We supply a ten-project engineering set to a large schools publisher, which reopens our price every year. It has asked for a solar six-wheel rover model that pupils build and keep.

1. Volume is 50,000 kits a year. The aim is €5.00 a kit, including our own pre-assembly, falling by 3% a year. Anything bought complete must be a catalogue item.
2. It should look like a planetary explorer, with a raised camera head and a dish aerial.
3. Pupils aged ten and up build it on a desk. They have a small screwdriver, but no liquid glue and no soldering iron. No push may need more than 100 N from the palm.
4. The finished model goes into a shelf compartment 180 mm long, 150 mm wide and 135 mm high. It weighs no more than 130 g.
5. Sunlight is the only supply: 2 V and 0.18 W in full sun. It starts by itself, rolls straight ahead and stops in shade.
6. On a smooth, level floor, with rolling resistance of 5% of its weight, it reaches at least 0.3 m/s in full sun.
7. It passes over things 4 mm high that lie between its wheels.
8. All six wheels turn when it rolls on a flat table.
9. Pupils join and part the wires with their fingers, many times. The place where they do so takes a 15 N thumb push with the rover standing still.
10. A teacher can change the motor without spoiling any other part.
11. It is used dry, indoors or in the school yard, and must pass EN 71-1 for children of eight and over.

The designer's answer:

**What 0.18 W has to move**

I size the drive at the 130 g limit, a weight of 1.28 N. On 35 mm wheels, rolling takes 1.28 × 0.05 × 17.5 = 1.1 mN m. Friction on 2 mm axles, taken at 0.2, adds 1.28 × 0.2 × 1 = 0.26 mN m. The driven axle therefore needs about 1.4 mN m.

A catalogue 300-size solar motor gives 0.61 mN m on 90 mA and runs at 1,820 rpm unloaded. Two 30 × 25 mm panels, each 2 V and 45 mA, supply 90 mA in parallel.

The other hard load is the 15 N thumb, about twelve times the rover's weight at the limit.

**Main choices**

| Choice | Taken | Rejected, and why |
|---|---|---|
| Body | 3 mm faced foam boards, slotted together | Moulded ABS: the deck's 160 cm² at 1.5 mm is 25 g, against about 16 g for all the boards, and it needs large tools |
| Drive | One 6:1 spur stage | Direct: 0.61 mN m does not start it. 10:1 with the same pinion: the gear's 20 mm pitch radius exceeds the wheel's 17.5 mm |
| Panels | Parallel, 2 V | Series: 45 mA gives about 1.1 mN m at the axle, below the 1.4 needed, and 4 V |
| Middle axle | Floating in upright slots | Round holes: a die error of 0.2 mm exceeds the 0.15 mm radial play, so the middle wheels could unload the driven ones |
| Gear centres | Set by one moulded saddle | Motor on the floor, axle in the wall: the errors of several foam cuts add up |

The €5.00 aim settles the body. Ten board shapes come off steel-rule dies, and print is to supply the eyes, grille and console, which aren't in the model yet.

**Getting torque to the rear axle**

| Rear axle | Value |
|---|---|
| Needed at 130 g | 1.4 mN m |
| Available to start | 0.61 × 6 × 0.8 = 2.9 mN m |
| Unloaded speed | 1,820 / 6 = 303 rpm, or 0.56 m/s |
| Force on the teeth | 0.61 mN m / 2 mm = 0.3 N |

The gears are module 0.5 with 8 and 48 teeth. The gear's tip radius of 12.28 mm leaves 17.5 − 12.28 = 5.2 mm above the floor. The 4 mm need leaves little room for a larger gear.

Centres are 14.1 mm. Under the rover's weight the axle rises 0.15 mm in its bearing, which brings them to about 13.97 mm. I estimate that the pair runs free from 13.85 mm and keeps continuous contact up to 14.18 mm. That window is too narrow for foam, so the acetal saddle holds the motor and also forms the axle's right bearing. The bearing's barrel sits in the right wall, so the axle still has only two bearings.

Two fingers hook behind the motor. With the deck off, the motor slides 10.7 mm to the left until its pinion is clear, then lifts out. There are 12.2 mm between its solder tags and the left wall, but only 10.7 mm between its can and the edge of the rear floor's notch. The pinion needs 10.5 mm, and the die's ±0.2 mm can use up the difference, so the notch must be cut wider.

**Six wheels on one table**

The body rests on the front and rear axles. The middle bushes have slots 2.3 × 2.8 mm for a 2 mm axle. Once the body has settled, that axle can still move 0.5 mm up and 0.3 mm down. Its wheels roll under their own weight.

At worst a thumb puts about 5 N on one wheel. The axle then bends at 5 × 14.5 / 0.785 = 92 MPa, which is easy for steel.

**A thumb on a foam deck**

The connector stands over two bulkheads that span 43 mm between the walls. With the load shared, each sees 7.5 × 43 / 4 = 81 N mm on a 3 × 25 mm section, or 0.26 MPa. Pressing one end of a lever can put the whole 15 N on one bulkhead, 5.3 mm off the middle. The nearer wall then takes 9.3 N. That gives 9.3 × 11 / 181 = 0.57 MPa beside a rib's notch, and 9.3 / (2 × 3 × 2.4) = 0.65 MPa under the two tabs. The same push loads a bush's seat in the wall at about 6 / (4.4 × 2.6) = 0.5 MPa. These figures are high for foam, so the board grade must be proven.

Two ribs, half-lapped over the bulkheads, flank the connector. Their top tabs grip the deck.

**Joints a pupil can push**

Floor and end-plate tabs are 11.4 mm long in 11 mm slots. With ±0.2 mm on each cut they are at worst line to line, with no gap.

Each wheel's 2.1 mm bore slides on the axle. Only a 2.5 mm long knurl and the axle's tip grip it. I estimate 60 to 90 N to seat a wheel.

**Masts that keep their heading**

A single round rod would let its board turn, so each mast has two 2.5 mm rods side by side. They stand in a base under the deck, whose oblong stem fixes the heading. A collar pushed down the rods clamps the deck between itself and the base. The rods end well below the upper edges of the head and the dish, so a hand from above meets foam first. Bare steel could still pierce that foam, and a head pushed on by hand also pulls off. So the pupil snaps a rounded acetal cap over both rod ends once the collar is on, and the notches in head and dish grip the cap.

The cap has two fingers, 1.3 mm thick, 7.6 mm wide and 7.5 mm long. Each hooks 0.45 mm into a neck near the rods' ends. The hooks' upper faces are square, and would lock on a core drawn out downward. So the space between the fingers runs through from side to side, and the mould's two halves draw out sideways. The rods' ends lie 1.2 mm inside its open sides.

A ridge inside each finger lies between the rods and keeps the cap from sliding off sideways. With it, the finger's section has a second moment of 1.59 mm⁴. To open by 0.45 mm, a finger needs 3 × 2,700 × 1.59 × 0.45 / 7.5³ = 14 N and strains by 2.7%. Over the hooks' ramps, I estimate a push of 25 N for the whole cap.

A 60 N pull upward opens each finger by only 30 × 0.97 × 7.5² / (2 × 2,700 × 1.59) = 0.19 mm, so the hooks stay caught. The same pull sideways wedges each finger outward with about 25 N, spread along it. That opens its end by 25 × 7.5³ / (8 × 2,700 × 1.59) = 0.31 mm, and its root hardly at all, so the ridges stay between the rods. The rods' knurled feet must bear the upward pull in their base, which is to be tested.

**Materials and processes at 50,000 a year**

| Pieces | Material | Process, and what it asks |
|---|---|---|
| Deck, walls, floors, plates, bulkheads, ribs, head, dish | foam | Steel-rule die: flat outlines, one thickness |
| Tape pads | foam | Steel-rule die |
| Wheel hubs | ABS | Moulded, 1° draft; face painted |
| Tyres | TPE | Moulded; stretched over a ridge on the hub |
| Bushes, gears, saddle, mast caps | acetal (POM) | Moulded; runs dry on steel; the caps lie on their side in a mould that parts at their middle |
| Axle sleeves, mast collars | LDPE | Moulded; soft enough to push on |
| Mast bases | HDPE | Moulded |
| Plain axles, mast rods | cold-heading steel C10C | Cut from wire, knurled, nickel-plated; the mast rods also have a turned neck |
| Drive axle | cold-heading steel C10C | Headed for its shoulder and gear seat, knurled, nickel-plated |

Motor, panels, two-pole spring connector and two 2.3 × 6 screws are bought from catalogues. The two panels are the same part. The left one is turned end for end, so plus lies inboard on both.

**Leads**

All leads are 28 AWG. Both red panel leads enter the connector's right rear port, and both black ones the left rear port. The motor's leads are held in a clip on the saddle. They leave by a 5 mm hole in the rear plate, climb round the tail notch and cross the deck to the front ports.

**Building it**

We solder the leads to the motor and panels, press the pinion onto the motor's shaft and the gear onto its axle through the saddle's bearing, snap in the motor, press the mast rods into their bases and fit the tyres.

The pupil then:
1. presses the bushes into the walls, clamps the masts to the deck and caps them;
2. sets the drive on the rear floor, adds the right wall and drives the two screws from below;
3. adds the front floor, bulkheads, left wall and ribs;
4. threads the other axles, then pushes on sleeves and wheels;
5. adds the end plates and lowers the deck;
6. tapes on panels and connector, pushes on head and dish, and clamps the leads.

**Check against the brief**

| Need | Verdict |
|---|---|
| 1. €5.00, falling 3% a year | Not costed; served by die-cut boards, a single gear stage and two like panels. Parts, tools and our assembly time must be priced before we quote |
| 1. Catalogue items | Met |
| 2. Explorer's looks | Met: camera head and dish on masts |
| 3. No glue or solder, pushes under 100 N | No glue or solder: met. Pushes: to be tested; wheels are the hardest |
| 4. Size | Met: 161 × 132 × 119 mm, within 180 × 150 × 135 mm |
| 4. Mass | Budget 110 g; to be weighed |
| 5. 2 V, 0.18 W, starts alone | Supply met; starting torque is twice the need at 130 g; straight running to be tested. Stopping in shade: met, as rolling takes 1.4 / (6 × 0.8) = 0.29 mN m from the motor, or about 53 mA, and shade leaves at most about a fifth of full sun's 90 mA |
| 6. 0.3 m/s | To be tested; estimate 0.4 m/s |
| 7. 4 mm clearance | Met: 5.2 mm under the gear |
| 8. Six wheels turning | To be tested; the float must absorb the die's errors |
| 9. Rejoining by finger; 15 N push | Spring levers open by finger. Many times: not shown; the clamps' hold on 28 AWG strands, two to a rear port, must be proven over repeated joining, or the ends given ferrules. Push: to be tested, at a lever's end |
| 10. Motor change | Room depends on the wider notch in the rear floor, and the new motor must come with pinion and leads; the pull, about 20 N, is to be tested |
| 11. EN 71-1 | To be tested, with a pull on the mast caps; the gear can be touched through its slot in the rear plate, but the motor puts only 0.3 N on its teeth. Wheels pushed by hand turn it harder, and the body is open below them too, so the slot needs a cover and the meshing teeth a guard from below, which have still to be drawn |

The masts are the weakest spot. I estimate that the foam at their root holds little more than 1 N pushed sideways at the head. That is too little for a model that pupils handle, and it stays open: before release the masts need wider bases, or a tie to the body below the deck. There is no switch, so the rover runs whenever the sun is on it.

design.py (build123d, millimetres) builds the pieces and their assembly, and ends with product, the parts list, where each made piece names the folder of its shop programs. Its other words: bodies: what moves as one, the first standing still; joins: how the copies of a body hold; joints: a tree, each at 0 in the pose drawn; couples: gears, screws, belts and cables; rolls: how it runs on the floor; cables: drawn only; order: each copy with the way it comes from, and how far; show: about six seconds of the product at work; along: threaded on before the wire is fixed; yearly: how many are made in a year; spec: the ratings, loads, sizes and flows of such a product; drives: what moves each axis. Part 1 of 2:

FILE: design.py
"""Six-wheel solar rover kit: slot-together foam boards, one motor geared 6:1 to the rear axle, two solar panels."""

import math

from build123d import *


BOARD = 3.0
TAB_GRIP = 0.4  # a tab is this much longer than its slot
SLIT_GRIP = 0.2  # the deck's slits are this much narrower than the rails
TAB = 11.0
TAB_LEAD = 0.6  # lead-in radius at a tab's corners

# Wheels and axles
WHEEL_D, WHEEL_W = 35.0, 13.0
TRACK = 93.0  # over the tyres
AXLE_Z = WHEEL_D / 2
FRONT_X, MIDDLE_X, REAR_X = 50.0, 0.0, -40.5
AXLES = {"front": FRONT_X, "middle": MIDDLE_X, "rear": REAR_X}
WHEEL_TURN = {"front": 58, "middle": 5, "rear": 40}
AXLE_D, AXLE_L, AXLE_CHAMFER = 2.0, 90.0, 0.3
KNURL_D, KNURL_L, KNURL_END, KNURL_RIDGES = 2.18, 2.5, 5.0, 12  # a short straight knurl under each wheel, this far from the axle's end
HUB_BORE = 2.1  # slides on the plain shank, so that only the knurl bites and a hand seats the wheel
TIP_BORE, TIP_L = 1.99, 1.4  # the bore's last stretch centres the axle's tip
PRESS_BORE, RUN_BORE = 1.98, 2.3  # on the 2 mm hobby shaft
LEAD_IN = 0.3
DRAFT = 1.0

# Hub and tyre
RIM_R, RIM_WALL, FACE_T = 14.0, 1.1, 1.6
RIDGE_R, RIDGE_W, RIDGE_RAMP = 14.6, 8.0, 0.6  # keeps the tyre on
BOSS_D, HUB_ENGAGE = 4.6, 8.0
BORE_FLOOR = WHEEL_W - (TRACK - AXLE_L) / 2  # the axle's end stops here
CAP_RING = (1.8, 2.7, 0.4)  # inner radius, outer radius, depth
LIP_R, LIP_H = 12.1, 0.3  # the rim stands proud of the spokes
SPOKE_ROOT = 0.8  # the spokes thicken by this toward the boss
WINDOWS, WINDOW_R, WINDOW_ARC = 5, 11.9, 42
WINDOW_CURVE = [(10.2, -51), (8.2, -57), (5.9, -54), (5.1, -33), (6.5, -13), (9.1, -3)]  # radius, angle from the sharp corner
TYRE_STRETCH = 0.35  # on the radius
SHOULDER_R = 1.3
BEAD_R, BEAD_STEP = 15.0, 0.5
SIPES, SIPE_W, SIPE_DEPTH = 80, 0.5, 0.45
GROOVES, GROOVE_PITCH, GROOVE_W, GROOVE_DEPTH = 4, 2.3, 0.5, 0.4

# Body
BODY_Z, DECK_Z = 9.5, 50.0  # undersides of the walls and of the deck
DECK_TOP = DECK_Z + BOARD
WALL_Y = 21.5  # inner face
WALL_OUT = WALL_Y + BOARD
BODY_FRONT, BODY_REAR = 62.0, -48.5
RAIL_X0, RAIL_X1, RAIL_TOP, RAIL_R = -1.0, 47.0, 64.0, (2.0, 4.0)
END_W, END_R = 57.0, (1.5, 3.0)
END_TAB_Z = 30.0
FLOOR_Z = 17.7
FLOOR_TOP = FLOOR_Z + BOARD
FLOOR_GAP = 3.0  # each floor ends this far from the axles
REAR_TABS, FRONT_TABS = (-29.5, -11.5), (20.5, 37.5)  # the second of each pair is behind a wheel
RIB_Y = 10.5  # inner face
KEEPER_X0, KEEPER_X1, KEEPER_TOP, KEEPER_R = -6.5, 30.0, 59.0, (2.0, 4.0)
RIB_SHOULDER, RIB_TAB_X, RIB_LEG = 4.0, 25.5, 17.0
BULKHEAD_X, BULKHEAD_Z = (1.5, 11.5), 25.0  # two beams from wall to wall, under the connector
BULKHEAD_TABS, BULKHEAD_TAB, LAP = (31.0, 42.0), 7.0, 6.0  # bulkheads and ribs are notched into each other by LAP
LEAD_HOLE_D, LEAD_HOLE_Y, LEAD_HOLE_Z = 5.0, -10.5, 42.5

# Bush and sleeve
BUSH_HOLE, BUSH_D, BUSH_L = 4.0, 4.4, 2.8
FLANGE_D, FLANGE_T = 7.0, 1.0
MIDDLE_FLOAT = 0.5  # the middle axle rides in upright slots: its wheels roll on the ground, and take no weight off the driven ones
MIDDLE_LIFT = MIDDLE_FLOAT / 2  # of the slots; the axle rises in them as the body settles on the other two
MIDDLE_KEY = 2.0  # a middle bush is this much higher than wide
SLEEVE_D, SLEEVE_GRIP, SLEEVE_MOUTH, SIDE_PLAY = 4.6, 5.0, 2.4, 0.4
SLEEVE_Y = WALL_OUT + FLANGE_T + SIDE_PLAY
SLEEVE_L = AXLE_L / 2 - HUB_ENGAGE - SLEEVE_Y  # the wheel's boss backs it up

# Deck: left half of the outline, as (x, y, corner radius)
SLIT_IN, SLIT_OUT = WALL_Y + SLIT_GRIP / 2, WALL_OUT - SLIT_GRIP / 2
TAIL_NOTCH = (-49.8, 0, 1.0)
TAIL_WING = [(-80.7, 50.3, 5.0), (-80.0, 56.0, 3.0), (-50.0, 67.3, 9.0), (-19.3, 37.7, 0.5)]
SIDE_WING = [(-24.5, 49.0, 2.5), (-11.7, 64.5, 1.0), (59.2, 64.5, 1.0), (68.3, 57.5, 1.0), (55.0, SLIT_OUT, 0.5)]
NOSE = [(79.5, SLIT_IN, 5.5), (79.5, 10.5, 4.5), (73.8, 7.5, 0.5)]
NOSE_MIDDLE = (75.0, 0, 40.0)

# Masts: two rods side by side in a base, clamped to the deck by a collar
FRONT_MAST_X, REAR_MAST_X = 67.0, -12.5
ROD_D, ROD_PITCH, ROD_CHAMFER = 2.5, 2.7, 0.5
FRONT_ROD_L, REAR_ROD_L = 52.0, 43.0
COLLAR_D, COLLAR_H, WAIST_D, COLLAR_LIP, COLLAR_R = 8.5, 5.0, 7.0, 1.4, 0.6
COLLAR_BORE, COLLAR_GRIP, COLLAR_MOUTH = 2.42, 3.0, 2.8  # pushed down the rods by hand
BASE_L, BASE_W, BASE_T, BASE_R = 22.0, 13.0, 2.0, 3.0  # each mast's base lies under the deck
BASE_EDGE, BASE_BEVEL = 0.8, 60  # it thins to its edge, and so stays out of sight under the nose
STEM_W, STEM_H = 4.4, BOARD - 0.2  # its oblong stem sets the heading; the collar stops on it and squeezes the deck by the rest
SOCKET_D, SOCKET_DEPTH, SOCKET_WAIST, ROD_KNURL_D = 2.45, 3.8, 1.4, 2.6
COLLAR_Z = DECK_Z + STEM_H
ROD_Z = COLLAR_Z - SOCKET_DEPTH
CAP_W, CAP_L, CAP_TOP, CAP_R = 5.2, 7.6, 1.5, 1.0  # a cap snaps over both rod ends; head and dish grip it
CAP_BORE, CAP_ROOT_R, CAP_RIDGE_W = 2.6, 0.4, 0.5  # open from side to side, as the mould draws out; a ridge inside each finger lies between the rods
CAP_HOOK_Z, CAP_HOOK_H, CAP_HOOK_GAP, CAP_RAMP = 7.2, 0.6, 1.6, 0.9  # the fingers' hooks, down from the rods' ends
NECK_D, NECK_PLAY = 1.5, 0.1  # the hooks catch in a neck on each rod
NOTCH_W = CAP_W - TAB_GRIP
HEAD_W, HEAD_H, HEAD_FLAT, HEAD_R, HEAD_NOTCH = 45.0, 21.0, 39.0, 3.0, 7.8
HEAD_YAW, DISH_YAW = 58, -15
MASTS = [(FRONT_MAST_X, HEAD_YAW), (REAR_MAST_X, DISH_YAW)]
# Dish, from the top of its notch
DISH_RIM = [(-9.0, 13.5), (-6.7, 20.5), (-3.3, 24.5), (0.3, 25.5), (5.3, 24.0), (9.8, 18.5), (12.5, 9.0), (11.8, 1.0),
            (8.0, -6.5), (2.5, -10.3), (-4.0, -11.2), (-10.0, -9.5), (-13.3, -4.0), (-13.2, 2.5), (-10.5, 9.8)]
SPIKE_ROOT, SPIKE_ANGLE, SPIKE_L = (-8.5, 11.0), 148, 14.5
SPIKE_W = 3.0  # the narrowest web of a steel-rule die

# Drive
MODULE, PRESSURE_ANGLE, PINION_TEETH, GEAR_TEETH = 0.5, 20, 8, 48
SHIFT, BACKLASH, ROOT_ROUND = 0.4, 0.18, 0.12  # the backlash comes off the gear's teeth
PINION_ROOT, PINION_TIP, GEAR_ROOT, GEAR_TIP = 1.53, 2.68, 11.1, 12.28
PINION_W, GEAR_W = 5.5, 3.0
GEAR_WEB, GEAR_RIM_R, GEAR_HUB_D, GEAR_HUB_L = 1.2, 9.8, 6.0, 6.0
GEAR_SEAT_D, GEAR_SEAT_L, GEAR_BORE = 2.3, 5.5, 2.27  # the gear passes over the wheel's knurl, and is tight only on its own knurled seat
SHOULDER_D, SHOULDER_L = 3.2, 1.0  # on the drive axle; the gear stops on it
MESH_SPARE = 0.1  # the rover's weight lifts the axle in its bearings, toward the motor
CENTRES = MODULE * (PINION_TEETH + GEAR_TEETH) / 2 + MESH_SPARE
MOTOR_ANGLE = 60  # up from the rear axle, toward the front
MOTOR_X = REAR_X + CENTRES * math.cos(math.radians(MOTOR_ANGLE))
MOTOR_Z = AXLE_Z + CENTRES * math.sin(math.radians(MOTOR_ANGLE))
MOTOR_Y = -6.0  # its face; behind the can is room to draw it out of the saddle
CAN_D, CAN_L, SPIGOT_D, SPIGOT_L, SHAFT_L = 24.4, 12.8, 6.2, 1.5, 10.5  # 300-size solar motor
FIXING_R, FIXING_D, PEG_D, PEG_L = 8.0, 1.6, 1.4, 1.2  # the saddle's pegs clock the motor by its two fixing holes
TAG_PITCH, TAG_R, TAG_L = 7.0, 8.0, 2.5
MESH_Y = MOTOR_Y - SHAFT_L + PINION_W / 2
SADDLE_WALL, SADDLE_DEPTH, SADDLE_FILLET = 1.6, 8.0, 0.5
SEAT_D, GRIP_D, GRIP_W, GRIP_L = 24.7, 24.32, 2.0, 3.0
CUP_GAPS = [(222, 14.0), (90, 6.4), (0, 7.6), (180, 7.6)]  # angle and width: for the axle, the pinion and the two fingers
CATCH_W, CATCH_L, CATCH_ROOT_R, CATCH_HOOK, CATCH_RAMP = 5.0, 13.35, 12.5, 0.8, 2.2  # two fingers hook behind the can
CATCH_SLOPE = 50  # of the hooks, to the axis: they press the can on its seat, and a pull of about 20 N frees it
CATCH_WINDOW_R = 9.5
PILLAR_X0, PILLAR_X1, PILLAR_H = 6.0, 13.6, 5.8  # a hollow pillar leads past the gear to the right wall
ARM_H, ARM_T, ARM_ROOM, EYE_D = 3.5, 3.0, 0.4, 5.4  # from it an arm lies along the wall, and carries the drive axle's right bearing
WALL_REACH = WALL_Y + MOTOR_Y  # from the motor's face to the right wall
CLIP_ANGLE, CLIP_W, CLIP_MOUTH, CLIP_DEPTH, CLIP_WALL = 122, 1.9, 1.2, 1.2, 1.2  # squeezes the motor's two leads, side by side
SCREW_X = (-16.5, -8.5)
SCREW_D, SCREW_L, SCREW_PITCH, SCREW_FLANGE = 2.3, 6.0, 1.0, 7.0
POST_D, POST_H, POST_HOLE, PILOT_D, PILOT_L = 4.6, 5.7, 4.9, 1.85, 7.2
POST_DROP = BOARD - 0.3  # the posts reach through the floor: the screws seat on them, and squeeze the foam by the rest
FOOT_LEFT, FOOT_RIGHT, FOOT_HEEL, WEB_H = 4.0, 10.5, 10.4, 5.0
KEY_X, KEY_Y, KEY_D, KEY_HOLE = -9.5, -14.0, 3.0, 3.8  # a peg beside the posts: the rear floor takes the saddle one way up only
BAY = [(-24.5, 17.5, 1.0), (-22.0, 9.0, 1.0)]  # left half of the rear floor's notch for motor and gear
GEAR_SLOT_W, GEAR_SLOT_TOP = 7.0, 29.0

# Electrics
PAD_L, PAD_W, PAD_T = 16.0, 8.0, 1.5
TAPED_Z = DECK_TOP + PAD_T
PANEL_L, PANEL_W, PANEL_T, PANEL_R = 30.0, 25.0, 2.8, 1.3
PANEL_X, PANEL_Y = 14.7, 38.0
FINGERS, FINGER_PITCH, FINGER_L, FINGER_W, FINGER_H = 15, 1.4, 26.0, 0.4, 0.1
BUS_W = 0.6  # a bar across each end of the grid
PANEL_PADS = (-7.0, 7.0)
SOLDER_Y, SOLDER_D, SOLDER_H = 9.5, 3.0, 1.0  # one solder point midway along each long side, plus toward the panel's +y
PANEL_TURN = {-1: 0, 1: 180}  # the two panels are alike: the left one is turned end for end, so that plus lies inboard on both
BLOCK_X, BLOCK_L, BLOCK_W, BLOCK_H = 6.5, 20.0, 17.5, 7.5  # CH-2 spring connector
POLE_W, BRIDGE_L, BRIDGE_HOLE = 6.9, 11.0, 2.6
POLE_Y = (BLOCK_W - POLE_W) / 2
PORT_W, PORT_H, PORT_Z, PORT_DEPTH = 4.6, 4.4, 4.4, 2.0
LEVER_L, LEVER_W, LEVER_H, LEVER_DIP = 17.0, 5.2, 6.0, 3.1
JAW_T, JAW_RUN = 0.4, 2.5
WIRE_D = 1.1

LOW = (Align.CENTER, Align.CENTER, Align.MIN)
HIGH = (Align.CENTER, Align.CENTER, Align.MAX)
TAPER = math.tan(math.radians(DRAFT))


def polar(radius, angle):
    return radius * math.cos(math.radians(angle)), radius * math.sin(math.radians(angle))


def outline(corners):
    """A sketch through (x, y) or (x, y, radius) corners."""
    area = sum(a[0] * b[1] - a[1] * b[0] for a, b in zip(corners, [*corners[1:], corners[0]]))
    with BuildSketch() as sketch:
        with BuildLine():
            Polyline([c[:2] for c in corners][::1 if area > 0 else -1], close=True)
        make_face()
        for x, y, radius in (c for c in corners if len(c) == 3):
            fillet(sketch.vertices().sort_by_distance((x, y, 0))[0], radius)
    return sketch.sketch


def both_ways(corners, middle=()):
    """The corners, and back along their mirror image in the x axis."""
    return [*corners, *middle, *((c[0], -c[1], *c[2:]) for c in corners[::-1])]


def tab(middle, length, edge, way, across=False):
    """The corners of a tab, one board long, on an edge that is followed anticlockwise."""
    half = way * (length + TAB_GRIP) / 2 * (-1 if across else 1)
    tip = edge + way * BOARD
    corners = [(middle + half, edge), (middle + half, tip, TAB_LEAD), (middle - half, tip, TAB_LEAD), (middle - half, edge)]
    return [(c[1], c[0], *c[2:]) for c in corners] if across else corners


def teeth(count, shift, root, tip, backlash=0):
    """An involute spur gear's outline, with a tooth on +x."""
    pitch, alpha = MODULE * count / 2, math.radians(PRESSURE_ANGLE)
    base = pitch * math.cos(alpha)
    thickness = MODULE * (math.pi / 2 + 2 * shift * math.tan(alpha)) - backlash

    def flank(radius, side):
        roll = math.acos(min(base / radius, 1))
        half_tooth = math.degrees(thickness / (2 * pitch) + math.tan(alpha) - alpha - math.tan(roll) + roll)
        return polar(radius, side * (180 / count - half_tooth))

    radii = [root + ROOT_ROUND, *(base + (tip - base) * share for share in (0.1, 0.5, 1.05))]
    with BuildSketch() as gap:
        with BuildLine():
            lower, upper = (Spline([flank(r, side) for r in radii]) for side in (-1, 1))
            ThreePointArc(lower @ 0, (root, 0), upper @ 0)
            Polyline(upper @ 1, (tip + MODULE, 0), lower @ 1)
        make_face()
    with BuildSketch() as sketch:
        Circle(tip)
        with PolarLocations(0, count, start_angle=180 / count):
            add(gap.sketch, mode=Mode.SUBTRACT)
    return sketch.sketch


# Boards, each drawn flat


def make_deck():
    """Deck, side wings and tail wing in one board; the rails stand in its two slits."""
    slit = [(RAIL_X0, SLIT_OUT), (RAIL_X0, SLIT_IN)]
    left = [*TAIL_WING, *SIDE_WING, *slit, *NOSE]
    with BuildPart() as deck:
        with BuildSketch():
            add(outline([TAIL_NOTCH, *both_ways(left, [NOSE_MIDDLE])]))
            with Locations([((KEEPER_X0 + KEEPER_X1) / 2, side * (RIB_Y + BOARD / 2)) for side in (-1, 1)]):
                Rectangle(KEEPER_X1 - KEEPER_X0 - TAB_GRIP, BOARD, mode=Mode.SUBTRACT)
            with Locations([Location((x, 0), yaw + 90) for x, yaw in MASTS]):
                SlotCenterToCenter(ROD_PITCH, STEM_W - TAB_GRIP, mode=Mode.SUBTRACT)
        extrude(amount=BOARD)
    return deck.part


def make_side_wall():
    """Its top tab is the rail that stands over the wing."""
    rail = [(RAIL_X1, DECK_Z), (RAIL_X1, RAIL_TOP, RAIL_R[1]), (RAIL_X0, RAIL_TOP, RAIL_R[0]), (RAIL_X0, DECK_Z)]
    with BuildPart() as wall:
        with BuildSketch():
            add(outline([(BODY_REAR, BODY_Z), (BODY_FRONT, BODY_Z), *tab(END_TAB_Z, TAB, BODY_FRONT, 1, across=True), (BODY_FRONT, DECK_Z),
                         *rail, (BODY_REAR, DECK_Z), *tab(END_TAB_Z, TAB, BODY_REAR, -1, across=True)]))
            with Locations([(x, FLOOR_Z + BOARD / 2) for x in REAR_TABS + FRONT_TABS]):
                Rectangle(TAB, BOARD, mode=Mode.SUBTRACT)
            with Locations([(x, z) for x in BULKHEAD_X for z in BULKHEAD_TABS]):
                Rectangle(BOARD, BULKHEAD_TAB, mode=Mode.SUBTRACT)
            with Locations((FRONT_X, AXLE_Z), (REAR_X, AXLE_Z)):
                Circle(BUSH_HOLE / 2, mode=Mode.SUBTRACT)
            with Locations((MIDDLE_X, AXLE_Z + MIDDLE_LIFT)):
                SlotCenterToCenter(MIDDLE_KEY, BUSH_HOLE, rotation=90, mode=Mode.SUBTRACT)
        extrude(amount=BOARD)
    return wall.part


def floor_outline(rear, front, tabs, rear_edge=()):
    """The sketch of a floor that lies between two axles, with its tabs on both sides."""
    left = [(rear + FLOOR_GAP, WALL_Y), *(c for x in tabs for c in tab(x, TAB, WALL_Y, 1)[::-1]), (front - FLOOR_GAP, WALL_Y)]
    return outline(both_ways([*rear_edge, *left]))


def make_front_floor():
    with BuildPart() as floor:
        with BuildSketch():
            add(floor_outline(MIDDLE_X, FRONT_X, FRONT_TABS))
            with Locations([(RIB_TAB_X, side * (RIB_Y + BOARD / 2)) for side in (-1, 1)]):
                Rectangle(TAB, BOARD, mode=Mode.SUBTRACT)
        extrude(amount=BOARD)
    return floor.part


def make_rear_floor():
    with BuildPart() as floor:
        with BuildSketch():
            add(floor_outline(REAR_X, MIDDLE_X, REAR_TABS, [*BAY[::-1], (REAR_X + FLOOR_GAP, BAY[0][1])]))
            with Locations([(x, MOTOR_Y) for x in SCREW_X]):
                Circle(POST_HOLE / 2, mode=Mode.SUBTRACT)
            with Locations((KEY_X, KEY_Y)):
                Circle(KEY_HOLE / 2, mode=Mode.SUBTRACT)
        extrude(amount=BOARD)
    return floor.part


def end_plate():
    """The sketch that both end plates start from."""
    with BuildSketch() as sketch:
        add(outline([(-END_W / 2, BODY_Z, END_R[0]), (END_W / 2, BODY_Z, END_R[0]), (END_W / 2, DECK_Z, END_R[1]), (-END_W / 2, DECK_Z, END_R[1])]))
        with Locations([(side * (WALL_Y + BOARD / 2), END_TAB_Z) for side in (-1, 1)]):
            Rectangle(BOARD, TAB, mode=Mode.SUBTRACT)
    return sketch.sketch


def make_front_plate():
    with BuildPart() as plate:
        with BuildSketch():
            add(end_plate())
            with Locations((0, DECK_Z)):
                RectangleRounded(BASE_L + 4 * TAB_LEAD, 2 * BASE_T, TAB_LEAD, mode=Mode.SUBTRACT)  # the front mast's base lies in this notch
        extrude(amount=BOARD)
    return plate.part


def make_rear_plate():
    with BuildPart() as plate:
        with BuildSketch():
            add(end_plate())
            with Locations((MESH_Y, BODY_Z)):
                RectangleRounded(GEAR_SLOT_W, 2 * (GEAR_SLOT_TOP - BODY_Z), 1.0, mode=Mode.SUBTRACT)  # room for the axle gear
            with Locations((LEAD_HOLE_Y, LEAD_HOLE_Z)):
                Circle(LEAD_HOLE_D / 2, mode=Mode.SUBTRACT)
        extrude(amount=BOARD)
    return plate.part


def make_bulkhead():
    """Carries the deck under the connector, and hangs in each wall by two tabs."""
    left = [(WALL_Y, BULKHEAD_Z), *(c for z in BULKHEAD_TABS for c in tab(z, BULKHEAD_TAB, WALL_Y, 1, across=True)), (WALL_Y, DECK_Z)]
    with BuildPart() as bulkhead:
        with BuildSketch():
            add(outline([*left, *((-c[0], *c[1:]) for c in left[::-1])]))
            with Locations([(side * (RIB_Y + BOARD / 2), DECK_Z) for side in (-1, 1)]):
                Rectangle(BOARD, 2 * LAP, mode=Mode.SUBTRACT)
        extrude(amount=BOARD)
    return bulkhead.part


def make_deck_rib():
    """Sits across both bulkheads, with a leg on the front floor; its top tab holds the deck, beside the connector."""
    rear, front, low = KEEPER_X0 - RIB_SHOULDER, KEEPER_X1 + RIB_SHOULDER, DECK_Z - 2 * LAP
    keeper = [(KEEPER_X1, DECK_Z), (KEEPER_X1, KEEPER_TOP, KEEPER_R[1]), (KEEPER_X0, KEEPER_TOP, KEEPER_R[0]), (KEEPER_X0, DECK_Z)]
    leg = [(front - RIB_LEG, low, 1.0), (front - RIB_LEG, FLOOR_TOP), *tab(RIB_TAB_X, TAB, FLOOR_TOP, -1), (front, FLOOR_TOP)]
    with BuildPart() as rib:
        with BuildSketch():
            add(outline([(rear, low, 1.0), *leg, (front, DECK_Z), *keeper, (rear, DECK_Z)]))
            with Locations([(x, low) for x in BULKHEAD_X]):
                Rectangle(BOARD, 2 * LAP, mode=Mode.SUBTRACT)
        extrude(amount=BOARD)
    return rib.part


def make_camera_head():
    """The origin is the top of its notch."""
    low, high = -HEAD_NOTCH, HEAD_H - HEAD_NOTCH
    with BuildPart() as head:
        with BuildSketch() as face:
            with BuildLine():
                for side in (-1, 1):
                    ThreePointArc((side * HEAD_FLAT / 2, low), (side * HEAD_W / 2, (low + high) / 2), (side * HEAD_FLAT / 2, high))
                for y in (low, high):
                    Line((-HEAD_FLAT / 2, y), (HEAD_FLAT / 2, y))
            make_face()
            fillet(face.vertices(), HEAD_R)
            Rectangle(NOTCH_W, HEAD_H, align=(Align.CENTER, Align.MAX), mode=Mode.SUBTRACT)
            fillet(face.vertices().filter_by_position(Axis.X, -NOTCH_W, NOTCH_W).group_by(Axis.Y)[0], TAB_LEAD)
        extrude(amount=BOARD)
    return head.part


def make_dish():
    """The origin is the top of its notch."""
    with BuildPart() as dish:
        with BuildSketch() as face:
            with BuildLine():
                Spline(DISH_RIM, periodic=True)
            make_face()
            with Locations(Location(SPIKE_ROOT, SPIKE_ANGLE)):
                SlotCenterPoint((0.5 * SPIKE_L, 0), (SPIKE_L, 0), SPIKE_W)
            Rectangle(NOTCH_W, HEAD_H, align=(Align.CENTER, Align.MAX), mode=Mode.SUBTRACT)
            fillet(face.vertices().filter_by_position(Axis.X, -NOTCH_W, NOTCH_W).sort_by(Axis.Y)[:2], TAB_LEAD)
        extrude(amount=BOARD)
    return dish.part


def make_tape_pad():
    with BuildPart() as pad:
        with BuildSketch():
            RectangleRounded(PAD_L, PAD_W, 1.0)
        extrude(amount=PAD_T)
    return pad.part


# Running gear, each about z


def make_wheel_hub():
    """The open back is at z = 0, the face at the top."""
    middle, under = WHEEL_W / 2, WHEEL_W - FACE_T
    mouth = BORE_FLOOR - HUB_ENGAGE
    ridge_edge, seat = RIDGE_R - TAPER * RIDGE_W / 2, RIM_R
    inner, bore, spokes = RIM_R - RIM_WALL, HUB_BORE / 2, WHEEL_W - LIP_H
    ring_in, ring_out, ring_z = CAP_RING[0], CAP_RING[1], spokes - CAP_RING[2]
    with BuildPart() as hub:
        with BuildSketch(Plane.XZ):
            add(outline([
                (0, BORE_FLOOR), (TIP_BORE / 2, BORE_FLOOR, LEAD_IN), (TIP_BORE / 2, BORE_FLOOR - TIP_L), (bore, BORE_FLOOR - TIP_L - LEAD_IN), (bore, mouth + LEAD_IN), (bore + LEAD_IN, mouth),
                (BOSS_D / 2 - TAPER * (under - mouth), mouth), (BOSS_D / 2, under - SPOKE_ROOT, 0.8), (inner - TAPER * under, under, 0.4), (inner, 0),
                (seat - LEAD_IN, 0), (seat, LEAD_IN), (seat, middle - RIDGE_W / 2 - RIDGE_RAMP), (ridge_edge, middle - RIDGE_W / 2), (RIDGE_R, middle),
                (ridge_edge, middle + RIDGE_W / 2), (seat, middle + RIDGE_W / 2 + RIDGE_RAMP), (seat, WHEEL_W, LEAD_IN),
                (LIP_R + LIP_H, WHEEL_W), (LIP_R, spokes), (ring_out, spokes), (ring_out, ring_z, LEAD_IN), (ring_in, ring_z, LEAD_IN), (ring_in, spokes), (0, spokes)]))
        revolve(axis=Axis.Z)
        with BuildSketch(mode=Mode.PRIVATE) as window:
            with BuildLine():
                rim = ThreePointArc(*(polar(WINDOW_R, -WINDOW_ARC * k / 2) for k in range(3)))
                Spline(rim @ 1, *(polar(*p) for p in WINDOW_CURVE), rim @ 0)
            make_face()
        with BuildSketch(Plane.XY.offset(WHEEL_W)):
            with PolarLocations(0, WINDOWS):
                add(window.sketch)
        extrude(amount=-FACE_T - SPOKE_ROOT, mode=Mode.SUBTRACT)
    return hub.part


def make_tyre():
    """Centred on z = 0, with its bore as moulded; its inner groove is stretched over the hub's ridge."""
    half, outer = WHEEL_W / 2, WHEEL_D / 2
    seat, groove = RIM_R - TYRE_STRETCH, RIDGE_R - TYRE_STRETCH
    side = [(outer, half, SHOULDER_R), (BEAD_R + BEAD_STEP / 2, half), (BEAD_R, half - BEAD_STEP), (seat + LEAD_IN, half - BEAD_STEP),
            (seat, half - BEAD_STEP - LEAD_IN), (seat, RIDGE_W / 2 + RIDGE_RAMP), (groove - TAPER * RIDGE_W / 2, RIDGE_W / 2)]
    with BuildPart() as tyre:
        with BuildSketch(Plane.XZ):
            add(outline(both_ways(side, [(groove, 0)])))
            with Locations((outer, 0)), GridLocations(1, GROOVE_PITCH, 1, GROOVES):
                Rectangle(2 * GROOVE_DEPTH, GROOVE_W, mode=Mode.SUBTRACT)
        revolve(axis=Axis.Z)
        with BuildSketch():
            with PolarLocations(outer, SIPES, start_angle=180 / SIPES):
                Rectangle(2 * SIPE_DEPTH, SIPE_W)
        extrude(amount=WHEEL_W, both=True, mode=Mode.SUBTRACT)
    return tyre.part


def make_axle():
    """Knurled under both wheels."""
    with BuildPart() as axle:
        Cylinder(AXLE_D / 2, AXLE_L)
        chamfer(axle.edges().filter_by(GeomType.CIRCLE), AXLE_CHAMFER)
        with BuildSketch(*(Plane.XY.offset(side * (AXLE_L / 2 - KNURL_END - KNURL_L / 2)) for side in (-1, 1))):
            with PolarLocations(AXLE_D / 2, KNURL_RIDGES):
                RegularPolygon((KNURL_D - AXLE_D) / 2, 3)
        extrude(amount=KNURL_L / 2, both=True)
    return axle.part


def gear_seat():
    """Half the section of the drive axle's shoulder, and of the seat beside it."""
    shank, seat, shoulder, stop = AXLE_D / 2, GEAR_SEAT_D / 2, SHOULDER_D / 2, -MESH_Y - GEAR_HUB_L / 2
    return [(shank, stop - SHOULDER_L), (shoulder, stop - SHOULDER_L), (shoulder, stop), (seat, stop), (seat, stop + GEAR_SEAT_L - LEAD_IN), (shank, stop + GEAR_SEAT_L)]


def make_drive_axle():
    """An axle with a shoulder and a knurled seat for the gear."""
    with BuildPart() as axle:
        add(make_axle())
        with BuildSketch(Plane.XZ):
            seat = gear_seat()
            add(outline([(0, seat[0][1]), *seat, (0, seat[-1][1])]))
        revolve(axis=Axis.Z)
    return axle.part


def make_axle_bush():
    """The flange stands on z = 0, the barrel hangs under it."""
    bore, barrel = RUN_BORE / 2, BUSH_D / 2
    with BuildPart() as bush:
        with BuildSketch(Plane.XZ):
            add(outline([(bore + 0.15, -BUSH_L), (barrel - LEAD_IN, -BUSH_L), (barrel, -BUSH_L + 2 * LEAD_IN), (barrel, 0), (FLANGE_D / 2, 0),
                         (FLANGE_D / 2, FLANGE_T, LEAD_IN), (bore + LEAD_IN, FLANGE_T), (bore, FLANGE_T - LEAD_IN), (bore, -BUSH_L + LEAD_IN)]))
        revolve(axis=Axis.Z)
    return bush.part


def make_middle_bush():
    """Drawn out along x to a slot; its oblong barrel stands it upright in the wall."""
    with BuildPart() as bush:
        with BuildSketch():
            SlotCenterToCenter(MIDDLE_KEY, FLANGE_D)
        extrude(amount=FLANGE_T)
        fillet(bush.edges().group_by(Axis.Z)[-1], LEAD_IN)
        with BuildSketch():
            SlotCenterToCenter(MIDDLE_KEY, BUSH_D)
        extrude(amount=-BUSH_L)
        chamfer(bush.edges().group_by(Axis.Z)[0], LEAD_IN)
        with BuildSketch():
            SlotCenterToCenter(MIDDLE_FLOAT, RUN_BORE)
        extrude(amount=BOARD, both=True, mode=Mode.SUBTRACT)
        chamfer([e for end in (0, -1) for e in bush.faces().sort_by(Axis.Z)[end].inner_wires()[0].edges()], LEAD_IN)
    return bush.part


def make_axle_sleeve():
    """A spacer between bush and wheel; it grips the axle in its middle."""
    bore, mouth, outer, end = PRESS_BORE / 2, SLEEVE_MOUTH / 2, SLEEVE_D / 2, (SLEEVE_L - SLEEVE_GRIP) / 2
    with BuildPart() as sleeve:
        with BuildSketch(Plane.XZ):
            add(outline([(mouth, 0), (outer, 0), (outer - TAPER * SLEEVE_L, SLEEVE_L, LEAD_IN), (mouth, SLEEVE_L), (mouth, SLEEVE_L - end + LEAD_IN),
                         (bore, SLEEVE_L - end), (bore, end), (mouth, end - LEAD_IN)]))
        revolve(axis=Axis.Z)
    return sleeve.part


# Drive


def make_pinion():
    with BuildPart() as pinion:
        extrude(teeth(PINION_TEETH, SHIFT, PINION_ROOT, PINION_TIP), amount=PINION_W / 2, both=True)
        with Locations(Plane((0, 0, -PINION_W / 2), z_dir=(0, 0, -1))):
            CounterSinkHole(PRESS_BORE / 2, PRESS_BORE / 2 + LEAD_IN / 2, PINION_W, 90)
    return pinion.part


def make_axle_gear():
    bore, hub, end, web, face = GEAR_BORE / 2, GEAR_HUB_D / 2, GEAR_HUB_L / 2, GEAR_WEB / 2, GEAR_W / 2
    side = [(bore, end - LEAD_IN), (bore + LEAD_IN, end), (hub - TAPER * end, end), (hub, web, 0.5), (GEAR_RIM_R, web, 0.5), (GEAR_RIM_R + TAPER * face, face), (GEAR_RIM_R + 1, face)]
    with BuildPart() as gear:
        with BuildSketch():
            add(teeth(GEAR_TEETH, -SHIFT, GEAR_ROOT, GEAR_TIP, BACKLASH))
            Circle(GEAR_RIM_R + 0.5, mode=Mode.SUBTRACT)
        extrude(amount=face, both=True)
        with BuildSketch(Plane.XZ):
            add(outline(both_ways(side)))
        revolve(axis=Axis.Z)
    return gear.part


def catch_band():
    """The strip across the saddle in which its two fingers lie; it narrows toward their tips."""
    with BuildPart() as band:
        with BuildSketch():
            Rectangle(2 * SEAT_D, CATCH_W)
        extrude(amount=-CATCH_L - CATCH_RAMP, taper=DRAFT)
    return band.part


def arm_way():
    """The opening in the saddle's face over which its arm lies; the drive axle passes through it."""
    eye_x, sole = polar(CENTRES, MOTOR_ANGLE + 180)[0], FLOOR_TOP - MOTOR_Z
    top, front, far = sole + ARM_H + ARM_ROOM, eye_x + EYE_D / 2 + ARM_ROOM, -CAN_D
    return outline([(far, top), (PILLAR_X0 - PILLAR_H + ARM_H, top), (PILLAR_X0, sole + PILLAR_H + ARM_ROOM), (PILLAR_X0, sole - ARM_ROOM), (front, sole - ARM_ROOM), (front, far), (far, far)])


def make_motor_saddle():
    """The motor's face lies on z = 0, its can in the cup below. The drive axle's right bearing is part of it and sets the gears' centres; its barrel sits in the wall in place of a bush."""
    seat, outer, lean = SEAT_D / 2, SEAT_D / 2 + SADDLE_WALL, TAPER * SADDLE_DEPTH
    hook, inside, tip = CAN_D / 2 - CATCH_HOOK, CATCH_ROOT_R - TAPER * CATCH_L, CATCH_L + CATCH_RAMP
    slope = (inside - hook) / math.tan(math.radians(CATCH_SLOPE))
    eye, sole = polar(CENTRES, MOTOR_ANGLE + 180), FLOOR_TOP - MOTOR_Z
    posts = [x - MOTOR_X for x in SCREW_X]
    jaw, back, lip = CLIP_W / 2, CLIP_W / 2 + CLIP_WALL, outer + CLIP_DEPTH
    pillar, pillar_w, rise = Vector((PILLAR_X0 + PILLAR_X1) / 2, sole + PILLAR_H / 2), PILLAR_X1 - PILLAR_X0, TAPER * WALL_REACH
    with BuildPart() as saddle:
        with BuildSketch(Plane.XZ):
            add(outline([(0, 0), (seat, 0, SADDLE_FILLET), (seat + lean, LEAD_IN - SADDLE_DEPTH), (seat + lean + LEAD_IN, -SADDLE_DEPTH), (outer - lean, -SADDLE_DEPTH),
                         (outer, 0), (outer, SADDLE_WALL, 1.0), (0, SADDLE_WALL)]))
        revolve(axis=Axis.Z)
        with BuildSketch(*(Plane.XZ.rotated((0, 0, turn)) for turn in (30, 150, 270))):
            add(outline([(GRIP_D / 2, 0), (GRIP_D / 2, -GRIP_L), (seat + SADDLE_FILLET, 1 - SADDLE_DEPTH), (seat + SADDLE_FILLET, 0)]))
        extrude(amount=GRIP_W / 2, both=True)  # three ribs centre the can
        for angle, width in CUP_GAPS:
            with BuildSketch(Plane.XY.rotated((0, 0, angle))):
                with Locations((CENTRES, 0)):
                    Rectangle(CENTRES, width)
            extrude(amount=-SADDLE_DEPTH, taper=-DRAFT, mode=Mode.SUBTRACT)
        extrude(arm_way(), amount=SADDLE_WALL, mode=Mode.SUBTRACT)
        with BuildPart():
            with BuildSketch(Plane.XZ):
                add(outline([(CATCH_ROOT_R, 0), (inside, slope - CATCH_L), (hook, -CATCH_L), (hook + TAPER * 0.5, -CATCH_L - 0.5), (CATCH_ROOT_R, -tip), (outer - TAPER * tip, -tip), (outer, 0)]))
            revolve(axis=Axis.Z)
            add(catch_band(), mode=Mode.INTERSECT)
        with BuildSketch():
            Circle(CATCH_ROOT_R)
            Circle(CATCH_WINDOW_R, mode=Mode.SUBTRACT)
            Rectangle(2 * SEAT_D, CATCH_W, mode=Mode.INTERSECT)
        extrude(amount=SADDLE_WALL, mode=Mode.SUBTRACT)  # a window over each hook
        with BuildSketch(Plane.XY.rotated((0, 0, CLIP_ANGLE))):
            add(outline(both_ways([(outer - 1, back), (lip + 1.2, back, 0.5), (lip + 1.2, jaw), (lip + 0.5, CLIP_MOUTH / 2), (lip, jaw), (outer, jaw, 0.4)])))
        extrude(amount=SADDLE_WALL, both=True)
        with PolarLocations(FIXING_R, 2):
            Cylinder(PEG_D / 2, PEG_L, align=HIGH)
        Hole(SPIGOT_D / 2 + 0.05)
        # Pillar, arm and bearing
        with BuildSketch(), Locations(pillar):
            Rectangle(pillar_w, PILLAR_H)
        with BuildSketch(Plane.XY.offset(WALL_REACH)), Locations(pillar - Vector(rise, 0)):
            Rectangle(pillar_w, PILLAR_H - 2 * rise)
        loft()
        with BuildSketch(Plane.XY.offset(WALL_REACH)):
            with Locations(eye):
                Circle(EYE_D / 2)
            rear, front = eye[0] - EYE_D / 2, eye[0] + EYE_D / 2
            add(outline([(rear, eye[1]), (front, eye[1]), (front, sole + rise, 0.3), (PILLAR_X0, sole + rise), (PILLAR_X0, sole + ARM_H), (rear, sole + ARM_H, EYE_D)]))
        extrude(amount=-ARM_T)
        with BuildSketch(Plane.XY.offset(WALL_REACH)), Locations(eye):
            Circle(BUSH_D / 2)
        extrude(amount=BOARD + FLANGE_T)
        chamfer(saddle.edges().group_by(Axis.Z)[-1], LEAD_IN)
        with Locations(Plane((*eye, WALL_REACH - ARM_T), z_dir=(0, 0, -1))):
            CounterSinkHole(RUN_BORE / 2, RUN_BORE / 2 + LEAD_IN, WALL_REACH, 90)
        # Foot, posts and key
        with BuildSketch():
            with Locations((pillar.X, sole)):
                Rectangle(posts[-1] - pillar.X, WEB_H, align=(Align.MIN, Align.MIN))
        extrude(amount=SADDLE_WALL)
        with BuildSketch(Plane.YZ.offset(FOOT_HEEL)):
            top = sole + SADDLE_WALL
            add(outline([(sole, FOOT_RIGHT), (top - TAPER * FOOT_RIGHT, FOOT_RIGHT), (top, 0), (top - TAPER * FOOT_LEFT, -FOOT_LEFT), (sole, -FOOT_LEFT)]))
        extrude(amount=posts[-1] + SCREW_FLANGE / 2 - FOOT_HEEL)
        with BuildSketch(Plane.XY.offset(WALL_REACH)), Locations(pillar - Vector(rise / 2, 0)):
            RectangleRounded(pillar_w - 2 * SADDLE_WALL + rise, PILLAR_H - 2 * SADDLE_WALL + rise, SADDLE_FILLET)
        extrude(amount=SADDLE_WALL - WALL_REACH, taper=DRAFT, mode=Mode.SUBTRACT)
        with BuildSketch(Plane.XZ.offset(POST_DROP - sole)):
            with Locations([(x, 0) for x in posts]):
                Circle(POST_D / 2)
        extrude(amount=-POST_DROP - POST_H)
        with Locations([Plane((x, sole - POST_DROP, 0), z_dir=(0, -1, 0)) for x in posts]):
            CounterSinkHole(PILOT_D / 2, SCREW_D / 2 + 0.1, PILOT_L, 90)
        with Locations(Plane((KEY_X - MOTOR_X, sole, MOTOR_Y - KEY_Y), z_dir=(0, -1, 0))):
            Cone(KEY_D / 2, KEY_D / 2 - LEAD_IN, POST_DROP, align=LOW)
    return saddle.part


# Masts


def make_mast_base():
    """Drawn upside down: the plate bears on the deck's underside at z = 0, and the stem with the rods' two sockets hangs under it."""
    with BuildPart() as base:
        with BuildSketch():
            RectangleRounded(BASE_W, BASE_L, BASE_R)
        extrude(amount=BASE_EDGE)
        extrude(base.faces().sort_by(Axis.Z)[-1], amount=BASE_T - BASE_EDGE, taper=BASE_BEVEL)
        with BuildSketch():
            SlotCenterToCenter(ROD_PITCH, STEM_W, rotation=90 - HEAD_YAW)
        extrude(amount=-STEM_H)
        chamfer(base.edges().group_by(Axis.Z)[0], LEAD_IN)
        with Locations(Plane((0, 0, -STEM_H), x_dir=(*polar(1, -HEAD_YAW), 0), z_dir=(0, 0, -1))):
            with GridLocations(1, ROD_PITCH, 1, 2):
                CounterSinkHole(SOCKET_D / 2, SOCKET_D / 2 + LEAD_IN / 2, SOCKET_DEPTH, 90)
            Box(SOCKET_WAIST, ROD_PITCH, SOCKET_DEPTH, align=HIGH, mode=Mode.SUBTRACT)
    return base.part


def make_mast_collar():
    """A soft spool that grips both rods, and clamps the deck on the mast's base with its face at z = 0."""
    outer = COLLAR_D / 2
    with BuildPart() as collar:
        with BuildSketch(Plane.XZ):
            add(outline([(0, 0), (outer, 0, LEAD_IN), (outer, COLLAR_LIP, COLLAR_R), (WAIST_D / 2, COLLAR_H / 2, 2 * COLLAR_R), (outer, COLLAR_H - COLLAR_LIP, COLLAR_R),
                         (outer, COLLAR_H, COLLAR_R), (0, COLLAR_H)]))
        revolve(axis=Axis.Z)
        with GridLocations(1, ROD_PITCH, 1, 2):
            Cylinder(COLLAR_BORE / 2, COLLAR_H, align=LOW, mode=Mode.SUBTRACT)
            Cone(COLLAR_MOUTH / 2, COLLAR_BORE / 2, COLLAR_H - COLLAR_GRIP, align=LOW, mode=Mode.SUBTRACT)
        Box(SOCKET_WAIST, ROD_PITCH, COLLAR_H, align=LOW, mode=Mode.SUBTRACT)
    return collar.part


def make_mast_cap():
    """The rods' ends meet its roof at z = 0; the hooks on its two fingers catch in the rods' necks."""
    bore, hook, low = CAP_BORE / 2, CAP_HOOK_GAP / 2, CAP_HOOK_Z + CAP_HOOK_H + CAP_RAMP
    side = [(bore, 0, CAP_ROOT_R), (bore, -CAP_HOOK_Z), (hook, -CAP_HOOK_Z), (hook, -CAP_HOOK_Z - CAP_HOOK_H), (bore, -low)]
    with BuildPart() as cap:
        with BuildSketch(Plane.XY.offset(-low)):
            RectangleRounded(CAP_W, CAP_L, CAP_R + 0.2)
        extrude(amount=low + CAP_TOP)
        fillet(cap.faces().sort_by(Axis.Z)[-1].edges(), CAP_R)
        with BuildSketch(Plane.XZ):
            add(outline([*side, *((-c[0], *c[1:]) for c in side[::-1])]))
        extrude(amount=CAP_L, both=True, mode=Mode.SUBTRACT)
        with BuildSketch(Plane.XY.offset(CAP_TOP / 2)):
            with Locations([(way * (hook + CAP_RIDGE_W), 0) for way in (-1, 1)]):
                Rectangle(2 * CAP_RIDGE_W, CAP_RIDGE_W)
        extrude(amount=-CAP_TOP / 2 - CAP_HOOK_Z - CAP_HOOK_H / 2)  # the ridges, from the roof down to the hooks
    return cap.part


def mast_rod(length):
    """Its foot is knurled for the mast's base; near its top is a neck for the cap's hooks, sloped below so that the collar slides past."""
    shank, neck, end = ROD_D / 2, NECK_D / 2, ROD_D / 2 - ROD_CHAMFER
    shoulder, low = length - CAP_HOOK_Z + NECK_PLAY, length - CAP_HOOK_Z - CAP_HOOK_H - NECK_PLAY
    with BuildPart() as rod:
        with BuildSketch(Plane.XZ):
            add(outline([(0, 0), (end, 0), (shank, ROD_CHAMFER), (shank, low - CAP_RAMP), (neck, low), (neck, shoulder), (shank, shoulder),
                         (shank, length - ROD_CHAMFER), (end, length), (0, length)]))
        revolve(axis=Axis.Z)
    return rod.part


def make_front_mast_rod():
    return mast_rod(FRONT_ROD_L)


def make_rear_mast_rod():
    return mast_rod(REAR_ROD_L)


# Bought parts


def make_motor():
    """The can, with its front face on z = 0 and two solder tags at the back."""
    with BuildPart() as motor:
        Cylinder(CAN_D / 2, CAN_L, align=HIGH)
        fillet(motor.edges().sort_by(Axis.Z)[-1], 0.8)
        fillet(motor.edges().sort_by(Axis.Z)[0], 0.2)
        Cylinder(SPIGOT_D / 2, SPIGOT_L, align=LOW)
        with Locations((0, TAG_R, -CAN_L)), GridLocations(TAG_PITCH, 1, 2, 1):
            Box(2.0, 0.4, TAG_L, align=HIGH)
        with Locations((0, 0, SPIGOT_L)):
            Hole(AXLE_D / 2 + 0.02, CAN_L)
        with PolarLocations(FIXING_R, 2):
            Hole(FIXING_D / 2, PEG_L + 0.5)
    return motor.part


def make_motor_shaft():
    with BuildPart() as shaft:
        with Locations((0, 0, SHAFT_L)):
            Cylinder(AXLE_D / 2, SHAFT_L - SPIGOT_L + CAN_L - 0.1, align=HIGH)
        chamfer(shaft.edges().sort_by(Axis.Z)[-1], 0.2)
    return shaft.part


def make_saddle_screw():
    """PWA 2.3 washer head; the flange bears on z = 0."""
    shank, flange, top = SCREW_D / 2, SCREW_FLANGE / 2, 2.2
    with BuildPart() as screw:
        with BuildSketch(Plane.XZ):
            add(outline([(0, -SCREW_L), (0.7, -SCREW_L), (shank, 1 - SCREW_L), (shank, 0), (flange, 0), (flange, 0.6), (2.1, 0.6), (2.0, top, 1.0), (0, top)]))
        revolve(axis=Axis.Z)
        with Locations((0, 0, top)), PolarLocations(0, 2, angular_range=180):
            Box(2.4, 0.6, 1.3, align=HIGH, mode=Mode.SUBTRACT)
    return screw.part


def make_solar_panel():
    """Cells on a board, potted in epoxy, with two solder points underneath."""
    with BuildPart() as panel:
        with BuildSketch():
            RectangleRounded(PANEL_L, PANEL_W, PANEL_R + 0.2)
        extrude(amount=PANEL_T)
        fillet(panel.faces().sort_by(Axis.Z)[-1].edges(), PANEL_R)
        with Locations((0, 0, PANEL_T)), GridLocations(1, FINGER_PITCH, 1, FINGERS):
            Box(FINGER_L, FINGER_W, FINGER_H, align=LOW)
        with Locations((0, 0, PANEL_T)), GridLocations(FINGER_L, 1, 2, 1):
            Box(BUS_W, (FINGERS - 1) * FINGER_PITCH + FINGER_W, FINGER_H, align=LOW)
        with Locations([(0, side * SOLDER_Y) for side in (-1, 1)]):
            Cylinder(SOLDER_D / 2, SOLDER_H, align=HIGH)
    return panel.part


def make_connector():
    """Two poles and a bridge with a fixing hole. Each pole has a port at both ends, and a saddle-shaped lever that opens them."""
    half, top = LEVER_L / 2, BLOCK_H + LEVER_H
    with BuildPart() as block:
        with BuildSketch(Plane.XZ.offset(-POLE_Y), Plane.XZ.offset(POLE_Y)):
            add(outline([(0.8 - half, BLOCK_H - 0.5), (half - 0.8, BLOCK_H - 0.5), (half, BLOCK_H + 1.5, 1.0), (half - 0.3, top + 0.4, 0.8), (0, top - LEVER_DIP, 9.0),
                         (0.3 - half, top + 0.4, 0.8), (-half, BLOCK_H + 1.5, 1.0)]))
        extrude(amount=LEVER_W / 2, both=True)
        fillet([e for f in block.faces().filter_by(Axis.Y) for e in f.edges() if e.center().Z > BLOCK_H - 0.4], 0.4)
        with BuildSketch():
            with GridLocations(1, 2 * POLE_Y, 1, 2):
                RectangleRounded(BLOCK_L, POLE_W, 0.4)
            Rectangle(BRIDGE_L, 2 * POLE_Y)
            Circle(BRIDGE_HOLE / 2, mode=Mode.SUBTRACT)
        extrude(amount=BLOCK_H)
        with Locations((0, 0, PORT_Z)), GridLocations(1, 2 * POLE_Y, 1, 2):
            Box(BLOCK_L, PORT_W, PORT_H, mode=Mode.SUBTRACT)
    return block.part


def make_connector_spring():
    """The steel clamp of one pole, with a sloping jaw behind each port."""
    low, jaw = -PORT_H / 2, BLOCK_L / 2 - PORT_DEPTH
    end = [(jaw + JAW_RUN / 2, low), (jaw + JAW_RUN / 2, low + JAW_T), (jaw - JAW_RUN / 2, low + JAW_T), (jaw + JAW_RUN / 2, PORT_H / 2)]
    with BuildPart() as spring:
        with BuildSketch(Plane.XZ):
            add(outline([*end, *((-x, z) for x, z in end[::-1])]))
        extrude(amount=PORT_W / 2, both=True)
    return spring.part


# Places


def upright(y):
    """A board that stands fore and aft, its middle at y."""
    return Location(Plane.XZ.offset(-y - BOARD / 2))


def across(x):
    """A board that stands across the body, its rear face at x."""
    return Location(Plane.YZ.offset(x))


def on_axis(x, z, y, side, turn=0):
    """A round piece on an axis along y, its z toward that side and its x turned up from the front."""
    ahead, up = polar(1, turn)
    return Location(Plane((x, y, z), x_dir=(ahead, 0, up), z_dir=(0, side, 0)))


def on_axles(y):
    """Six places, right then left on each axle from the front, y out from the middle."""
    return [on_axis(x, AXLE_Z, side * y, side, WHEEL_TURN[name]) for name, x in AXLES.items() for side in (-1, 1)]


def mast(x, yaw, z):
    return Location((x, 0, z), (0, 0, yaw))

if __name__ == "__main__":
    side_wall, deck_rib, tape_pad, hub, tyre, axle = make_side_wall(), make_deck_rib(), make_tape_pad(), make_wheel_hub(), make_tyre(), make_axle()
    bush, sleeve, collar, front_rod, rear_rod = make_axle_bush(), make_axle_sleeve(), make_mast_collar(), make_front_mast_rod(), make_rear_mast_rod()
    bulkhead, middle_bush, base, cap = make_bulkhead(), make_middle_bush(), make_mast_base(), make_mast_cap()
    screw, panel, spring = make_saddle_screw(), make_solar_panel(), make_connector_spring()
    SIDES = (-1, 1)
    motor_place = on_axis(MOTOR_X, MOTOR_Z, MOTOR_Y, -1)
    pads = [(PANEL_X + x, side * PANEL_Y, 90) for side in SIDES for x in PANEL_PADS] + [(BLOCK_X, side * (PAD_W + 0.5) / 2, 0) for side in SIDES]
    assembly = Compound(children=[
        Location((0, 0, FLOOR_Z)) * make_rear_floor(),  # Rear floor-1
        Location((0, 0, FLOOR_Z)) * make_front_floor(),  # Front floor-1
        *[upright(side * (WALL_Y + BOARD / 2)) * side_wall for side in SIDES],  # Side wall
        *[across(x - BOARD / 2) * bulkhead for x in BULKHEAD_X],  # Bulkhead
        *[upright(side * (RIB_Y + BOARD / 2)) * deck_rib for side in SIDES],  # Deck rib
        across(BODY_FRONT) * make_front_plate(),  # Front plate-1
        across(BODY_REAR - BOARD) * make_rear_plate(),  # Rear plate-1
        Location((0, 0, DECK_Z)) * make_deck(),  # Deck-1
        *[on_axis(x, AXLE_Z, side * WALL_OUT, side) * bush for x, side in ((FRONT_X, -1), (FRONT_X, 1), (REAR_X, 1))],  # Axle bush
        *[on_axis(MIDDLE_X, AXLE_Z + MIDDLE_LIFT, side * WALL_OUT, side, 90) * middle_bush for side in SIDES],  # Middle bush
        *[on_axis(x, AXLE_Z, 0, -1) * axle for x in (FRONT_X, MIDDLE_X)],  # Axle
        on_axis(REAR_X, AXLE_Z, 0, -1) * make_drive_axle(),  # Drive axle-1
        *[place * sleeve for place in on_axles(SLEEVE_Y)],  # Axle sleeve
        *[place * hub for place in on_axles(TRACK / 2 - WHEEL_W)],  # Wheel hub
        *[place * tyre for place in on_axles(TRACK / 2 - WHEEL_W / 2)],  # Tyre
        motor_place * make_motor_saddle(),  # Motor saddle-1
        *[Location((x, MOTOR_Y, FLOOR_TOP - POST_DROP), (180, 0, 0)) * screw for x in SCREW_X],  # Saddle screw
        motor_place * make_motor(),  # Motor-1
        motor_place * make_motor_shaft(),  # Motor shaft-1
        on_axis(MOTOR_X, MOTOR_Z, MESH_Y, -1, MOTOR_ANGLE + 180 / PINION_TEETH) * make_pinion(),  # Pinion-1
        on_axis(REAR_X, AXLE_Z, MESH_Y, -1, MOTOR_ANGLE) * make_axle_gear(),  # Axle gear-1
        *[Location((x, y, DECK_TOP), (0, 0, turn)) * tape_pad for x, y, turn in pads],  # Tape pad
        *[Location((PANEL_X, side * PANEL_Y, TAPED_Z), (0, 0, PANEL_TURN[side])) * panel for side in SIDES],  # Solar panel
        Location((BLOCK_X, 0, TAPED_Z)) * make_connector(),  # Connector-1
        *[Location((BLOCK_X, side * POLE_Y, TAPED_Z + PORT_Z)) * spring for side in SIDES],  # Connector spring
        *[mast(x, yaw - HEAD_YAW, DECK_Z) * Rotation(180, 0, 0) * base for x, yaw in MASTS],  # Mast base
        *[mast(x, yaw, COLLAR_Z) * collar for x, yaw in MASTS],  # Mast collar
        *[mast(x, yaw, ROD_Z + length) * cap for (x, yaw), length in zip(MASTS, (FRONT_ROD_L, REAR_ROD_L))],  # Mast cap
        *[mast(FRONT_MAST_X, HEAD_YAW, ROD_Z) * Location((0, side * ROD_PITCH / 2, 0)) * front_rod for side in SIDES],  # Front mast rod
        *[mast(REAR_MAST_X, DISH_YAW, ROD_Z) * Location((0, side * ROD_PITCH / 2, 0)) * rear_rod for side in SIDES],  # Rear mast rod
        mast(FRONT_MAST_X, HEAD_YAW, ROD_Z + FRONT_ROD_L + CAP_TOP) * upright(0) * make_camera_head(),  # Camera head-1
        mast(REAR_MAST_X, DISH_YAW, ROD_Z + REAR_ROD_L + CAP_TOP) * upright(0) * make_dish(),  # Dish-1
    ])


def made(folder, material, finish, **more):
    return {"folder": folder, "material": material, "finish": finish, **more}


def lead(colour, start, way_out, bends, end, way_in):
    """A lead on the chassis, from its solder point through its bends into a port."""
    return {"d": WIRE_D, "finish": colour, "through": [["chassis", start, way_out], *(["chassis", p] for p in bends), ["chassis", end, way_in]]}


def panel_lead(colour, y, bends, port_y):
    """A panel's lead: from its solder point straight astern past the tape pad, then through its bends into a rear port."""
    return lead(colour, [PANEL_LUG_X, y, UNDER_PANEL], ASTERN, [[PAD_REAR_X, y, UNDER_PANEL], *bends], [REAR_JAW, port_y, JAW_Z], AHEAD)


def axle_set(k):
    return [AXLE_COPIES[k - 1], *(f"{piece}-{n}" for piece in ("Axle sleeve", "Wheel hub", "Tyre") for n in (2 * k - 1, 2 * k))]


AXLE_COPIES = ("Axle-1", "Axle-2", "Drive axle-1")
WALL_BUSHES = {1: ["Axle bush-1", "Middle bush-1"], 2: ["Axle bush-2", "Middle bush-2", "Axle bush-3"]}
MAST_RODS = {1: "Front mast rod", 2: "Rear mast rod"}
MOTOR = "300-size brushed solar motor 24.4 x 12.8, 2 V, 1820 rpm, starts on 30 mA, knurled shaft"
CONNECTOR = "CH-2 two-pole push spring wire connector 250 V 10 A"
RED, BLACK = "#c8323f plastic", "black plastic"
RIGHT, LEFT, UP, DOWN, AHEAD, ASTERN = [0, -1, 0], [0, 1, 0], [0, 0, 1], [0, 0, -1], [1, 0, 0], [-1, 0, 0]
UNDER_PANEL = TAPED_Z - PAD_T / 2
PANEL_LUG_X, PAD_REAR_X = PANEL_X - SOLDER_D / 2, PANEL_X + PANEL_PADS[0] - PAD_W / 2
REAR_JAW, FRONT_JAW = BLOCK_X - BLOCK_L / 2 + PORT_DEPTH, BLOCK_X + BLOCK_L / 2 - PORT_DEPTH
JAW_Z = TAPED_Z + PORT_Z
MOTOR_DRAW = SHAFT_L + 0.2  # brings the pinion out of the saddle's wall
TAG_Y, TAG_Z = MOTOR_Y + CAN_L + TAG_L, MOTOR_Z + TAG_R
# The leads' ways; the motor's two pass the saddle's clip, leave by the rear plate and climb round the notch of the tail wing.
RIGHT_PANEL_PLUS = [[-4, -30, 54], [-12.5, -31.5, 54.5], [-22, -29, 55], [-29, -22, 56], [-30, -14, 57.5], [-23.5, -8.5, 58.5], [-14.5, -7, 58.5]]
RIGHT_PANEL_MINUS = [[-2.5, -46.5, 54], [-7, -43.5, 55.5], [-9, -38, 57], [-8.5, -29, 57.5], [-7.5, -19, 56.5], [-7.5, -11, 55], [-7, -4, 55], [-7, 0.5, 56], [-5, 3.5, 58]]
LEFT_PANEL_PLUS = [[-5, 29, 54], [-13, 27, 55], [-20, 21, 57], [-22, 11, 59], [-19, 1, 60], [-14, -4, 60], [-8, -4.5, 59.5]]
LEFT_PANEL_MINUS = [[-4, 46.5, 54], [-11.5, 42.5, 56], [-16.5, 32, 59], [-14.5, 20.5, 61], [-10.5, 11.5, 61], [-6.5, 7, 59.5]]
PORT_TURN = [[12, 10.7, 64.5], [16, 10.7, 64.1], [18.8, 9.6, 63.2], [19.9, 7.4, 61.4], [18.7, 5.2, 59.6], [16, 4.3, 58.9]]  # the bend into the left front port
MOTOR_PLUS = [[-37.8, 12, 38.2], [-40.5, 14, 39.8], [-43.7, 12.8, 41.8], [-44.6, 9, 42.6], [-43, 3, 42.3], [-41.6, -3.5, 41.8], [-41.5, -7, 41.8], [-42.4, -10.2, 41.8], [-45.5, -12, 41.9],
              [-50, -11.2, 42], [-54, -8.5, 43.5], [-55.3, -4.5, 46.5], [-53.5, -1.6, 50.5], [-50.5, -1, 55], [-46, -1, 61], [-39.5, -1.5, 65], [-32, -2, 67.5], [-22, -3.5, 68.5], [-12.5, -6, 66],
              [0, -9.5, 65], *([x, -y, z] for x, y, z in PORT_TURN)]
MOTOR_MINUS = [[-30.7, 12, 38], [-33, 14, 39.5], [-36.3, 13.3, 41.6], [-38.8, 9.5, 42.8], [-40.3, 3.5, 42.8], [-40.7, -3.5, 42.3], [-40.7, -7, 42.3], [-41.6, -10.2, 42.7], [-45, -11.9, 43.2],
               [-50, -10.3, 43.2], [-53.3, -7, 44.8], [-54, -2.5, 47], [-52.3, 0.5, 51.5], [-48.5, 2, 58], [-41.5, 3, 64], [-32, 4, 67.5], [-18.5, 6, 68], [-6.5, 8.5, 67.5], [3, 10, 66], *PORT_TURN]

product = {
    "name": "Six-wheel solar rover kit",
    "yearly": 50000,
